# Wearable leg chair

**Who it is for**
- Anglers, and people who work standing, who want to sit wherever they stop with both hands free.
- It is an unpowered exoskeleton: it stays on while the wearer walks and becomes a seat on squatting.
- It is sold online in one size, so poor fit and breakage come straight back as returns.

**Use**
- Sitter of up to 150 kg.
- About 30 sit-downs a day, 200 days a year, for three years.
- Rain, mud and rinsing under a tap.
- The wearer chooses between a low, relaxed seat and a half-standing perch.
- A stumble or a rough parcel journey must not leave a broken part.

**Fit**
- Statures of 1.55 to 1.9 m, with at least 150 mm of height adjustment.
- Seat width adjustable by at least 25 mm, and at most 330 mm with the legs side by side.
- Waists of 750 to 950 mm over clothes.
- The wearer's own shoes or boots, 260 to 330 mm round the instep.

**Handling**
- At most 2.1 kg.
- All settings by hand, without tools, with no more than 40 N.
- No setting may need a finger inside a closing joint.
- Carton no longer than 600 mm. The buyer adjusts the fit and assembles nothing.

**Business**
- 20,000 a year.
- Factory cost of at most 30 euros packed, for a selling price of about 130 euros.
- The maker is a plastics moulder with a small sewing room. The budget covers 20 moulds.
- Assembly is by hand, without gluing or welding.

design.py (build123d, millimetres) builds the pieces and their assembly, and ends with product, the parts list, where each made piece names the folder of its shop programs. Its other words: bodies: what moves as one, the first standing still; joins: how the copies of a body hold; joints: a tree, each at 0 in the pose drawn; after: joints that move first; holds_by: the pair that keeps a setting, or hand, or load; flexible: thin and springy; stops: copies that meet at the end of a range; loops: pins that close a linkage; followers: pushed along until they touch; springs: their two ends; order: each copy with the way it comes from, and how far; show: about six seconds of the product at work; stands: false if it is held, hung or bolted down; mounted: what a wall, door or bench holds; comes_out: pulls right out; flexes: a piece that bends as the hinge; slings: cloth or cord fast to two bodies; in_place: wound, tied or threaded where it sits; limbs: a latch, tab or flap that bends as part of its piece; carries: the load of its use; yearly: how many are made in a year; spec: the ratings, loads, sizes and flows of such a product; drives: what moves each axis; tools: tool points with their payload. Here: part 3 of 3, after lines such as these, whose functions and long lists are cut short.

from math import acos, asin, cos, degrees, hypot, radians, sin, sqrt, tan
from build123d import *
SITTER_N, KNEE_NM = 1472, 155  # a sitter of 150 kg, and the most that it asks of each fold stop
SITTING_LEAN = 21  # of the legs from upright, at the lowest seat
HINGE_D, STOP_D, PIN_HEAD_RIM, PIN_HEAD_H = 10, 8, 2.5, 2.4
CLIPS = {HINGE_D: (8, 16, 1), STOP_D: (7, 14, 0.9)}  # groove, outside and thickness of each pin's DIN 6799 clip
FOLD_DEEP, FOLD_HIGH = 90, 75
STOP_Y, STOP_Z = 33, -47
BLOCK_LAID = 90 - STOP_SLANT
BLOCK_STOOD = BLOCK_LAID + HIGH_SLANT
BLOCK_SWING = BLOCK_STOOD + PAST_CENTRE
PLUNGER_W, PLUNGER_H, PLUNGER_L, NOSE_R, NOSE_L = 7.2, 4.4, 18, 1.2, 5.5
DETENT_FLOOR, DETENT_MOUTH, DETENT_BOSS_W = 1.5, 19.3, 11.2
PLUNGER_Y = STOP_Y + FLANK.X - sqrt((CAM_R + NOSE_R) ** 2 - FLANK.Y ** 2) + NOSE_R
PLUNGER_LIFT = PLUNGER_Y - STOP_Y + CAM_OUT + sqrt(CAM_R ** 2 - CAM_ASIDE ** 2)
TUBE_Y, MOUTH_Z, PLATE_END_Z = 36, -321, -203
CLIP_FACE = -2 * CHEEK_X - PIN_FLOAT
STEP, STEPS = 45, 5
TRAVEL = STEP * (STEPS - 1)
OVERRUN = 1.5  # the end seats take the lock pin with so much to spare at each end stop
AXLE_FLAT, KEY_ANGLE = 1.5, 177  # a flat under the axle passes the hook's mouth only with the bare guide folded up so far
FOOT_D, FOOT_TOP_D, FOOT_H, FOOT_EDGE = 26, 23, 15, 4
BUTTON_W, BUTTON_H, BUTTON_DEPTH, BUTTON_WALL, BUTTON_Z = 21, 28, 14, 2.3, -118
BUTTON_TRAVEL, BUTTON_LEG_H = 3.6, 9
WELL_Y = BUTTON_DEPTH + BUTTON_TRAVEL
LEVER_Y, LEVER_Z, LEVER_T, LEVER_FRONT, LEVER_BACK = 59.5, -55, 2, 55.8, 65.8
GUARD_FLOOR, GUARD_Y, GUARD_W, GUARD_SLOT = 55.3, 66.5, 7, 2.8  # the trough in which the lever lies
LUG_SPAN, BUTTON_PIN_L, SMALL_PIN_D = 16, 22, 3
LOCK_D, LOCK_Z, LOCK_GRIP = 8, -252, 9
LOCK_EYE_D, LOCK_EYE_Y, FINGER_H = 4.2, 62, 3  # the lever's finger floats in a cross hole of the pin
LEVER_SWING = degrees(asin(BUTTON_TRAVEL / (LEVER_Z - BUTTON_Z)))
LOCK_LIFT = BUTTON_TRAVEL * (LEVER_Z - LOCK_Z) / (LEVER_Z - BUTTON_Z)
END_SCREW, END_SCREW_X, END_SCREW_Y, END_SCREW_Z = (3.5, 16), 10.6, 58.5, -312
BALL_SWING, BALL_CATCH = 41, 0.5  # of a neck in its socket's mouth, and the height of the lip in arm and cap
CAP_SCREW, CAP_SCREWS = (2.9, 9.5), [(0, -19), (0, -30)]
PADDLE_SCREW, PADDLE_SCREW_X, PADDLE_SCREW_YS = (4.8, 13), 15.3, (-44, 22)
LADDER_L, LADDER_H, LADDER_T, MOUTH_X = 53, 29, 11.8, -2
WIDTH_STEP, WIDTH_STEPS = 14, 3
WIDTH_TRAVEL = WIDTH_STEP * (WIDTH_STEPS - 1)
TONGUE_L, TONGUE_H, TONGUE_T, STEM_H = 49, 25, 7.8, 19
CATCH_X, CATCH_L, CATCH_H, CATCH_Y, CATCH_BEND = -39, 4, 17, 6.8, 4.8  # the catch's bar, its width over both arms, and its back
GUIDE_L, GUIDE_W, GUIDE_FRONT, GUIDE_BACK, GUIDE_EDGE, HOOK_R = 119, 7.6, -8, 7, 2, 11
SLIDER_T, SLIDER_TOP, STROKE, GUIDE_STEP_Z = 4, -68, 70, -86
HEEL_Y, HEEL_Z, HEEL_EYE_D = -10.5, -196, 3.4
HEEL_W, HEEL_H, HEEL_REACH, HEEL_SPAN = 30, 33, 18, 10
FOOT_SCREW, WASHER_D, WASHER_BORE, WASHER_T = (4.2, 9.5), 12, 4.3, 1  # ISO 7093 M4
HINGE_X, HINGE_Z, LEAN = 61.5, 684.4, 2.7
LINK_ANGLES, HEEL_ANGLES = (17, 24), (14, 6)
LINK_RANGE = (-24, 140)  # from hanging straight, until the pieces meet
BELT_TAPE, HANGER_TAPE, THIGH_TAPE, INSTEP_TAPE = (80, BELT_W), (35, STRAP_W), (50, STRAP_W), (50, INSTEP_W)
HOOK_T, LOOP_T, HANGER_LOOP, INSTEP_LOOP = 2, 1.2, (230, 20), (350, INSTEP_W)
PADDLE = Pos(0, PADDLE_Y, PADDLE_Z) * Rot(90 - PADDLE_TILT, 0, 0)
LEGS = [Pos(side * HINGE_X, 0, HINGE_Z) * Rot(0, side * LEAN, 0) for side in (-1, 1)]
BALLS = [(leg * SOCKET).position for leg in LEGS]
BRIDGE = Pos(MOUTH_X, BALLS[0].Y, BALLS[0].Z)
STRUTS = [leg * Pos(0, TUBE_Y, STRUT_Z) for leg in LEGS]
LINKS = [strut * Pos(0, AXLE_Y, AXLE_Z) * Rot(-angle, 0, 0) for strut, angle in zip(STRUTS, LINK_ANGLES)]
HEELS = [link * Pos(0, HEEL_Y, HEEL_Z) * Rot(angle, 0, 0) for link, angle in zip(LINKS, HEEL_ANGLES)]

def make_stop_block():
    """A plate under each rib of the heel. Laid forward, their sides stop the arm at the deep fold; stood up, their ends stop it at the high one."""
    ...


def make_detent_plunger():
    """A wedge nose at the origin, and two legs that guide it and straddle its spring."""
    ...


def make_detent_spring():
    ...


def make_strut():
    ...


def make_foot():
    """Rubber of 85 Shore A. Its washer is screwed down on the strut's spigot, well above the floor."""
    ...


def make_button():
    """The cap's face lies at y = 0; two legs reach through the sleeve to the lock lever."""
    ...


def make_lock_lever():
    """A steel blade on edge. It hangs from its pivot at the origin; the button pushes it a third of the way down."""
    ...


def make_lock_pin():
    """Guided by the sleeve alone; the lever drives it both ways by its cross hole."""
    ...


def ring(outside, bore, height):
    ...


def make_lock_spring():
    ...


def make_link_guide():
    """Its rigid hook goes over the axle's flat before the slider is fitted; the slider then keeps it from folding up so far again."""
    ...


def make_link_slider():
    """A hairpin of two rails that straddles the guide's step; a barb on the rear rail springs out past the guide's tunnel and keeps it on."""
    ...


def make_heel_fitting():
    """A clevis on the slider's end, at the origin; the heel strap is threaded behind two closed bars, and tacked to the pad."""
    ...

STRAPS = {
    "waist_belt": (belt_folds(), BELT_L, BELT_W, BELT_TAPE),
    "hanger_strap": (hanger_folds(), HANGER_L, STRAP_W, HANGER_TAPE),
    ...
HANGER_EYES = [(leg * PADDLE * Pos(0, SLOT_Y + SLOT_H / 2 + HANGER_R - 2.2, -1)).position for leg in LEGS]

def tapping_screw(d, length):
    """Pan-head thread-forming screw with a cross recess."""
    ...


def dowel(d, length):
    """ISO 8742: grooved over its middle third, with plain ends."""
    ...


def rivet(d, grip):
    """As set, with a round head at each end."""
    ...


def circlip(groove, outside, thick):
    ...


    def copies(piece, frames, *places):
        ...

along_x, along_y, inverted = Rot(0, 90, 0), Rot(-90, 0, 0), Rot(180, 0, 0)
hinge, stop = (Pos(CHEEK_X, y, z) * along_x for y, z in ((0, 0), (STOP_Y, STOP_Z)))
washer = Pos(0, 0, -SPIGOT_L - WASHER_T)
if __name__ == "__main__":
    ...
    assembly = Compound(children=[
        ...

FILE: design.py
        *copies(circlip(*CLIPS[STOP_D]), LEGS, stop * Pos(0, 0, CLIP_FACE - CLIPS[STOP_D][2])),  # Stop circlip
        *copies(make_stop_block(), LEGS, Pos(0, STOP_Y, STOP_Z) * Rot(BLOCK_LAID, 0, 0)),  # Stop block
        *copies(make_detent_plunger(), LEGS, Pos(0, PLUNGER_Y, STOP_Z)),  # Detent plunger
        *copies(make_detent_spring(), LEGS, Pos(0, DETENT_FLOOR, STOP_Z) * along_y),  # Detent spring
        *copies(make_button(), LEGS, Pos(0, 0, BUTTON_Z)),  # Button
        *copies(make_lock_spring(), LEGS, Pos(0, BUTTON_WALL, BUTTON_Z) * along_y),  # Lock spring
        *copies(make_lock_lever(), LEGS, Pos(0, LEVER_Y, LEVER_Z)),  # Lock lever
        *copies(make_lock_pin(), LEGS, Pos(0, GUARD_Y, LOCK_Z) * along_y),  # Lock pin
        *copies(dowel(SMALL_PIN_D, LUG_SPAN), LEGS, Pos(0, LEVER_Y, LEVER_Z) * along_x),  # Lever pin
        *copies(dowel(SMALL_PIN_D, BUTTON_PIN_L), LEGS, Pos(0, LEVER_Y, BUTTON_Z) * along_x),  # Button pin
        *copies(tapping_screw(*END_SCREW), LEGS, Pos(END_SCREW_X, END_SCREW_Y, END_SCREW_Z) * along_y),  # End screw
        *copies(make_strut(), STRUTS),  # Strut
        *copies(make_foot(), STRUTS),  # Foot
        *copies(ring(WASHER_D, WASHER_BORE, WASHER_T), STRUTS, washer),  # Foot washer
        *copies(tapping_screw(*FOOT_SCREW), STRUTS, washer * inverted),  # Foot screw
        *copies(make_link_guide(), LINKS),  # Link guide
        *copies(make_link_slider(), LINKS),  # Link slider
        *copies(make_heel_fitting(), HEELS),  # Heel fitting
        *copies(rivet(SMALL_PIN_D, HEEL_SPAN), HEELS, Pos(HEEL_SPAN / 2, 0, 0) * along_x),  # Heel pin
    ])


def point(frame, *at):
    return [round(v, 4) for v in (frame * Pos(*at)).position]


def way(frame, *along):
    return [round(v, 6) for v in (frame * Pos(*along)).position - frame.position]


def made(name, material, finish, **more):
    return {name: {"folder": name.lower().replace(" ", "_"), "material": material, "finish": finish, **more}}


def grooved_pin(name, d, length, grams):
    return {name: {"bought": f"grooved pin ISO 8742 {d} x {length}, A1", "material": "stainless steel 303", "finish": "blackened steel", "grams": grams}}


def sewn_tape(name, length, width, kind="hook"):
    return {name: {"bought": f"sew-on nylon {kind} tape {width} mm, {length} long", "material": "fabric", "finish": WEBBING,
                   "grams": round(0.0004 * length * width, 1)}}


def leg_lists(k):
    """Bodies, joins, joints and order of assembly of one leg."""
    side, n = ("left", "right")[k], k + 1
    leg, link, heel, paddle = LEGS[k], LINKS[k], HEELS[k], LEGS[k] * PADDLE
    thigh, shank, block, plunger, button, lever, pin, strut, guide, slider, shoe = (
        f"{side} {body}" for body in ("thigh", "shank", "block", "plunger", "button", "lever", "pin", "strut", "guide", "slider", "shoe"))
    thigh_strap, heel_strap, instep_strap = (f"{side.title()} {kind} strap-1" for kind in ("thigh", "heel", "instep"))
    instep_tapes = [f"{side.title()} instep {kind}-1" for kind in ("tape", "loop tape")]
    right, left, rear, front = way(leg, 1, 0, 0), way(leg, -1, 0, 0), way(leg, 0, 1, 0), way(leg, 0, -1, 0)
    up, down = way(leg, 0, 0, 1), way(leg, 0, 0, -1)
    height_range = [-TRAVEL / 2, TRAVEL / 2 + OVERRUN]
    link_range = [limit - LINK_ANGLES[k] for limit in LINK_RANGE]

    def one(*names):
        return [f"{name}-{n}" for name in names]

    def several(name, count):
        return [f"{name}-{k * count + i + 1}" for i in range(count)]

    def joint(name, kind, on, moves, at, axis, limits, **more):
        return {"name": f"{side} {name}", "type": kind, "on": on, "moves": moves, "at": at, "axis": axis, "range": limits, **more}

    def stop(name, at, *between):
        return {"joint": f"{side} {name}", "at": at, "between": one(*between)}

    def put(names, come, travel):
        return {"put": names, "from": come, "travel": travel}

    covers, screws = one("Cheek cover", "Knob cover"), several("Paddle screw", 4)
    return {
        "bodies": {
            thigh: [*one("Seat paddle", "Thigh arm", "Socket cap", "Thigh adjuster", "Thigh tape"), *screws, *several("Cap screw", 2), thigh_strap],
            shank: [*one("Sleeve", "End screw", "Hinge pin", "Circlip"), *covers],
            block: one("Stop block", "Stop pin", "Stop circlip", "Angle knob"),
            plunger: one("Detent plunger", "Detent spring"),
            button: one("Button", "Lock spring"),
            lever: one("Lock lever", "Lever pin", "Button pin"),
            pin: one("Lock pin"),
            strut: one("Strut", "Foot", "Foot washer", "Foot screw"),
            guide: one("Link guide"),
            slider: one("Link slider"),
            shoe: [*one("Heel fitting", "Heel pin", "Instep adjuster"), heel_strap, instep_strap, *instep_tapes]},
        "joins": [
            *[[cover, *one("Sleeve"), "press"] for cover in covers],
            [*one("Lever pin", "Lock lever"), "press"], [*one("Button pin", "Lock lever"), "press"],
            [*one("Stop pin", "Stop block"), "press"], [*one("Stop pin", "Angle knob"), "press"],
            [*one("Link slider", "Link guide"), "snap"],
            # The thigh strap has no knot: it is a closed loop that runs under the arm's keeper
            [thigh_strap, *one("Thigh arm"), "tie"], [thigh_strap, *one("Thigh adjuster"), "sew"], [*one("Thigh tape"), thigh_strap, "sew"],
            [heel_strap, *one("Heel fitting"), "sew"], [heel_strap, instep_strap, "sew"],
            [instep_strap, *one("Instep adjuster"), "sew"], *[[tape, instep_strap, "sew"] for tape in instep_tapes],
            # One box stitch goes through a hanger, its loop tape and the belt.
            [*one("Hanger loop tape"), "Waist belt-1", "sew"], *[[tape, *one("Hanger strap"), "sew"] for tape in one("Hanger tape", "Hanger loop tape")]],
        "joints": [
            joint("knee", "hinge", thigh, shank, point(leg, 0, 0, 0), right, [0, FOLD_DEEP], holds_by="load"),
            joint("angle", "hinge", shank, block, point(leg, 0, STOP_Y, STOP_Z), left, [0, BLOCK_SWING], holds_by=one("Detent plunger", "Stop block")),
            joint("detent", "slide", shank, plunger, point(leg, 0, PLUNGER_Y, STOP_Z), front, [0, PLUNGER_LIFT]),
            joint("release", "slide", shank, button, point(leg, 0, 0, BUTTON_Z), rear, [0, BUTTON_TRAVEL]),
            joint("lock", "hinge", shank, lever, point(leg, 0, LEVER_Y, LEVER_Z), right, [0, LEVER_SWING]),
            joint("bolt", "slide", shank, pin, point(leg, 0, LOCK_EYE_Y, LOCK_Z), rear, [0, LOCK_LIFT]),
            joint("height", "slide", shank, strut, point(leg, 0, TUBE_Y, MOUTH_Z), down, height_range,
                  after={f"{side} release": BUTTON_TRAVEL}, holds_by=one("Lock pin", "Strut")),
            joint("link", "hinge", strut, guide, point(link, 0, 0, 0), left, link_range, holds_by="load", slack=True),
            joint("reach", "slide", guide, slider, point(link, 0, HEEL_Y, -GUIDE_L), way(link, 0, 0, 1), [0, STROKE], holds_by="load"),
            # The heel fitting swings about 200 degrees, until it meets the slider.
            {"name": f"{side} heel", "type": "hinge", "on": slider, "moves": shoe, "at": point(heel, 0, 0, 0), "axis": right, "slack": True}],
        "stops": [
            stop("knee", 0, "Thigh arm", "Sleeve"), stop("knee", FOLD_DEEP, "Thigh arm", "Stop block"),
            stop("angle", 0, "Stop block", "Sleeve"), stop("angle", BLOCK_SWING, "Stop block", "Sleeve"),
            stop("release", 0, "Lock lever", "Sleeve"), stop("release", BUTTON_TRAVEL, "Button", "Sleeve"),
            stop("height", height_range[0], "Strut", "Sleeve"), stop("height", height_range[1], "Strut", "End screw"),
            stop("reach", 0, "Link slider", "Link guide"), stop("reach", STROKE, "Link slider", "Link guide")],
        "loops": [{"between": [body, lever], "type": "slot", "at": point(leg, 0, y, z), "axis": right, "along": up}
                  for body, y, z in ((button, LEVER_Y, BUTTON_Z), (pin, LOCK_EYE_Y, LOCK_Z))],
        "followers": [{"joint": f"{side} detent", "between": one("Detent plunger", "Stop block"), "toward": -1}],
        "loads": [{"joint": f"{side} knee", "newton_metres": KNEE_NM},
                  {"on": f"Foot-{n}", "newtons": SITTER_N / 2, "way": way(leg * Rot(SITTING_LEAN, 0, 0), 0, 0, 1), "at": point(STRUTS[k], 0, 0, -FOOT_H)}],
        "springs": [
            {"copy": f"Lock spring-{n}", "from": [shank, point(leg, 0, WELL_Y, BUTTON_Z)], "to": [button, point(leg, 0, BUTTON_WALL, BUTTON_Z)]},
            {"copy": f"Detent spring-{n}", "from": [shank, point(leg, 0, DETENT_FLOOR, STOP_Z)], "to": [plunger, point(leg, 0, PLUNGER_Y - NOSE_L, STOP_Z)]}],
        "order": [
            {"group": f"{side} seat", "steps": [
                {"put": one("Seat paddle")}, put(one("Thigh arm"), way(paddle, 0, 0, -1), 40), put(screws, way(paddle, 0, 0, -1), 50)]},
            {"group": f"{side} latch", "steps": [{"put": one("Lock lever")}, put(one("Lock pin"), down, 15)]},
            {"group": f"{side} tether", "steps": [
                {"put": one("Link slider")}, put(one("Heel fitting"), way(heel, 0, -1, 0), 30), put(one("Heel pin"), right, 30)]},
            {"group": f"{side} leg", "steps": [
                {"put": one("Sleeve")}, put(one("Strut"), down, 190), put(one("End screw"), rear, 25),
                put(one("Foot"), down, 20), put(one("Foot washer"), down, 20), put(one("Foot screw"), down, 30),
                put(one("Detent spring"), rear, 70), put(one("Detent plunger"), rear, 70),
                # The cam's flank presses the plunger home as the block goes in.
                {"put": one("Stop block"), "path": [way(leg, 0, 0, 7), way(leg, 0, 25, 50)], "aside": {f"Detent plunger-{n}": way(leg, 0, -PLUNGER_LIFT, 0)}},
                put(one("Stop pin"), right, 60),
                put(one("Lock spring"), front, 30), put(one("Button"), front, 70), put([f"@{side} latch"], rear, 30),
                put(one("Lever pin"), right, 40), put(one("Button pin"), right, 40),
                put([f"@{side} seat"], up, 50), put(one("Hinge pin"), right, 60), put(one("Circlip", "Stop circlip"), up, 15),
                put(covers[:1], left, 15), put(covers[1:], right, 15), put(one("Angle knob"), right, 15),
                {"put": one("Link guide"), "turn": {"at": point(link, 0, 0, 0), "axis": left, "angle": KEY_ANGLE - LINK_ANGLES[k]},
                 "from": way(leg * Rot(-KEY_ANGLE, 0, 0), 0, 1, 0), "travel": 40},
                put([f"@{side} tether"], way(link, 0, 0, -1), 70)]}],
    }


def both(key):
    return [*leg_lists(0)[key], *leg_lists(1)[key]]


GREY, RED, WEBBING = "#383838 plastic", "#b8232f plastic", "#1b1b1b fabric"
# Tilt and lean end where a neck meets its socket's mouth; the wearer limits the turn.
BALL_RANGE = {**dict.fromkeys(("tilt", "lean"), [LEAN - BALL_SWING, BALL_SWING - LEAN]), "turn": [-55, 55]}
BALL_AXES = [f"{side} ball.{axis}" for side in ("right", "left") for axis in BALL_RANGE]

product = {
    "name": "Wearable leg chair",
    "yearly": 20000,
    "pieces": {
        **made("Seat paddle", "PA6-GF30", GREY),
        **made("Thigh arm", "PA6-GF30", GREY),
        **made("Sleeve", "PA6-GF30", GREY),
        **made("Cheek cover", "PA6", GREY),
        **made("Knob cover", "PA6", GREY),
        **made("Angle knob", "PA6", GREY),
        **made("Hinge pin", "bolt steel 23MnB4", "zinc steel"),
        **made("Stop pin", "bolt steel 23MnB4", "zinc steel"),
        **made("Stop block", "PA6-GF30", RED),
        **made("Detent plunger", "acetal (POM)", GREY),
        **made("Detent spring", "stainless steel 304", "stainless steel"),
        **made("Strut", "PA6-GF30", RED),
        **made("Foot", "rubber EPDM", "black rubber"),
        **made("Button", "acetal (POM)", RED),
        **made("Lock lever", "steel DC01", "zinc steel"),
        **made("Lock pin", "bolt steel 23MnB4", "zinc steel"),
        **made("Lock spring", "stainless steel 304", "stainless steel"),
        **made("Link guide", "PA6-GF30", GREY),
        **made("Link slider", "acetal (POM)", GREY),
        **made("Heel fitting", "PA6", GREY),
        **made("Bridge ladder", "PA6-GF30", GREY),
        **made("Bridge tongue", "PA6-GF30", GREY),
        **made("Socket cap", "acetal (POM)", GREY),
        **{name.replace("_", " ").capitalize(): {"folder": name, "material": "fabric", "finish": WEBBING, "flexible": True} for name in STRAPS},
        **sewn_tape("Belt tape", *BELT_TAPE),
        **sewn_tape("Thigh tape", *THIGH_TAPE),
        **sewn_tape("Hanger tape", *HANGER_TAPE),
        **sewn_tape("Hanger loop tape", *HANGER_LOOP, "loop"),
        **sewn_tape("Left instep tape", *INSTEP_TAPE),
        **sewn_tape("Right instep tape", *INSTEP_TAPE),
        **sewn_tape("Left instep loop tape", *INSTEP_LOOP, "loop"),
        **sewn_tape("Right instep loop tape", *INSTEP_LOOP, "loop"),
        "Thigh adjuster": {"bought": "loop buckle for 25 mm webbing", "material": "acetal (POM)", "finish": GREY, "grams": 1.4},
        "Instep adjuster": {"bought": "loop buckle for 38 mm webbing", "material": "acetal (POM)", "finish": GREY, "grams": 1.7},
        "Paddle screw": {"bought": "TAPPING {}x{}".format(*PADDLE_SCREW), "finish": "stainless steel"},
        "Cap screw": {"bought": "TAPPING {}x{}".format(*CAP_SCREW), "finish": "stainless steel"},
        "End screw": {"bought": "TAPPING {}x{}".format(*END_SCREW), "finish": "stainless steel"},
        "Foot screw": {"bought": "TAPPING {}x{}".format(*FOOT_SCREW), "finish": "stainless steel"},
        "Foot washer": {"bought": "large washer ISO 7093 M4, A2", "material": "stainless steel 304", "finish": "stainless steel", "grams": 0.8},
        "Circlip": {"bought": f"DIN6799 {CLIPS[HINGE_D][0]}", "finish": "stainless steel"},
        "Stop circlip": {"bought": f"DIN6799 {CLIPS[STOP_D][0]}", "finish": "stainless steel"},
        "Heel pin": {"bought": f"RIVET {SMALL_PIN_D}x{HEEL_SPAN}", "finish": "stainless steel"},
        **grooved_pin("Lever pin", SMALL_PIN_D, LUG_SPAN, 0.9),
        **grooved_pin("Button pin", SMALL_PIN_D, BUTTON_PIN_L, 1.2),
    },
    "bodies": {
        "waist": ["Waist belt-1", "Belt tape-1", *[f"Hanger {layer}-{n}" for layer in ("strap", "tape", "loop tape") for n in (1, 2)]],
        "ladder": ["Bridge ladder-1"], "tongue": ["Bridge tongue-1"], **leg_lists(0)["bodies"], **leg_lists(1)["bodies"]},
    "joins": [*both("joins"), ["Bridge tongue-1", "Bridge ladder-1", "snap"],
              # A hanger has no knot: it doubles back through its paddle's slot on to its own tape
              *[[f"Hanger strap-{n}", f"Seat paddle-{n}", "tie"] for n in (1, 2)],
              ["Belt tape-1", "Waist belt-1", "sew"]],
    # Every axis is passive: there is no motor, cable, board or supply.
    "drives": [],
    "tools": [{"on": f"Seat paddle-{k + 1}", "at": point(leg * PADDLE, 0, 0, 0), "payload_kg": round(SITTER_N / 2 / 9.81)} for k, leg in enumerate(LEGS)],
    "joints": [
        {"name": "hip", "type": "hinge", "on": "waist", "moves": "right thigh", "at": list(HANGER_EYES[1]), "axis": [-1, 0, 0], "range": [-20, FOLD_DEEP],
         "flexes": "Hanger strap-2", "holds_by": "load"},
        # Nothing locks the balls. But legs that hang side by side meet, as the wearer's do: one swings across once it has stepped past the other.
        {"name": "right ball", "type": "ball", "on": "right thigh", "moves": "ladder", "at": list(BALLS[1]), "axis": [-1, 0, 0],
         "range": BALL_RANGE, "after": {"left ball.turn": -40, "left ball.lean": -30, "width": WIDTH_TRAVEL}, "holds_by": "load"},
        {"name": "width", "type": "slide", "on": "ladder", "moves": "tongue", "at": point(BRIDGE, 0, 0, 0), "axis": [-1, 0, 0],
         "range": [0, WIDTH_TRAVEL], "after": {"catch": CATCH_BEND},
         "holds_by": ["Bridge ladder-1", "Bridge tongue-1"], "comes_out": True},
        {"name": "left ball", "type": "ball", "on": "tongue", "moves": "left thigh", "at": list(BALLS[0]), "axis": [-1, 0, 0],
         "range": BALL_RANGE, "after": {"right ball.turn": BALL_RANGE["turn"][0], "width": WIDTH_TRAVEL}, "holds_by": "load"},
        *both("joints")],
    "limbs": [{"name": "catch", "of": "Bridge ladder-1", "box": [[-LADDER_L, 0, -CATCH_H], [-1, CATCH_H, CATCH_H]],
               "at": point(BRIDGE, -1, (TONGUE_T / 2 + CATCH_Y) / 2, 0), "axis": [0, 0, -1], "range": [0, CATCH_BEND]}],
    "stops": [{"joint": "width", "at": 0, "between": ["Bridge tongue-1", "Bridge ladder-1"]}, *both("stops")],
    "loops": both("loops"),
    "followers": both("followers"),
    "springs": both("springs"),
    "slings": [[layer, "waist", "left thigh"] for layer in ("Hanger strap-1", "Hanger loop tape-1")],
    "order": [
        *both("order"),
        {"group": "bridge", "steps": [{"put": ["Bridge ladder-1"]}, {"put": ["Bridge tongue-1"], "from": [-1, 0, 0], "travel": 60}]},
        {"put": ["@right leg"]},
        {"put": ["@left leg"], "from": [-1, 0, 0], "travel": 50},
        {"put": ["@bridge"], "from": way(BRIDGE, 0, 1, 0), "travel": 40},
        *[{"put": names, "from": [0, 1, 0], "travel": 20}
          for k in (0, 1) for names in ([f"Socket cap-{k + 1}"], [f"Cap screw-{2 * k + 1}", f"Cap screw-{2 * k + 2}"])],
        {"put": ["Thigh adjuster-1", "Thigh adjuster-2", "Instep adjuster-1", "Instep adjuster-2"], "from": [0, -1, 0], "travel": 30},
        *[{"put": [f"{side} {kind} strap-1"], "in_place": "threaded"} for kind in ("thigh", "heel", "instep") for side in ("Left", "Right")],
        {"put": ["Hanger strap-1", "Hanger strap-2"], "in_place": "threaded"},
        {"put": ["Waist belt-1"], "from": [0, -1, 0], "travel": 30},
        # Each heel strap is threaded through its fitting and tacked there; then its ends are sewn inside the instep strap, one in the buckle's box stitch.
        # All tapes are sewn on beforehand, and are only pressed shut here
        {"put": ["Hanger loop tape-1", "Hanger loop tape-2", "Left instep loop tape-1", "Right instep loop tape-1"], "in_place": "threaded"},
        {"put": ["Belt tape-1", "Left instep tape-1", "Right instep tape-1", *[f"{kind} tape-{n}" for kind in ("Hanger", "Thigh") for n in (1, 2)]],
         "in_place": "threaded"}],
    "show": [
        {"move": {"left release": BUTTON_TRAVEL, "right release": BUTTON_TRAVEL, "left angle": BLOCK_STOOD, "right angle": BLOCK_STOOD,
                  "catch": CATCH_BEND}, "seconds": 0.4},
        {"move": {"left height": -2 * STEP, "right height": -2 * STEP, "width": WIDTH_STEP}, "seconds": 0.8},
        {"move": {"left release": 0, "right release": 0, "catch": 0}, "seconds": 0.2},
        {"move": {"hip": 25, "right knee": 45, "right reach": 30, **dict(zip(BALL_AXES, (10, -10, -12, -12, 7, -11)))}, "seconds": 0.8},
        {"move": {"hip": 0, "right knee": 0, "left knee": 45, "right reach": 0, "left reach": 30,
                  **dict(zip(BALL_AXES, (-13, 2, 12, 13, -5, 14)))}, "seconds": 0.9},
        {"move": {"hip": FOLD_HIGH, **dict.fromkeys(BALL_AXES, 0), "left knee": FOLD_HIGH, "right knee": FOLD_HIGH,
                  "left link": 83, "right link": 76, "left reach": 43, "right reach": 43, "left heel": 70, "right heel": 70}, "seconds": 1.6},
        {"move": {"hip": FOLD_HIGH}, "seconds": 0.8},
        {"move": {name: 0 for name in ("hip", *[f"{side} {axis}" for side in ("left", "right") for axis in ("knee", "link", "reach", "heel")])}, "seconds": 1.2}],
    "stands": False,
    "mounted": ["Waist belt-1"],  # it is worn, not fixed to anything
    # The sitter's weight comes on with the knees folded on to their stops and the feet on the floor.
    "carries": [{"on": ["Seat paddle-1", "Seat paddle-2"], "newtons": SITTER_N}],
    "spec": {"grams": 1900, "loads": both("loads")},
}
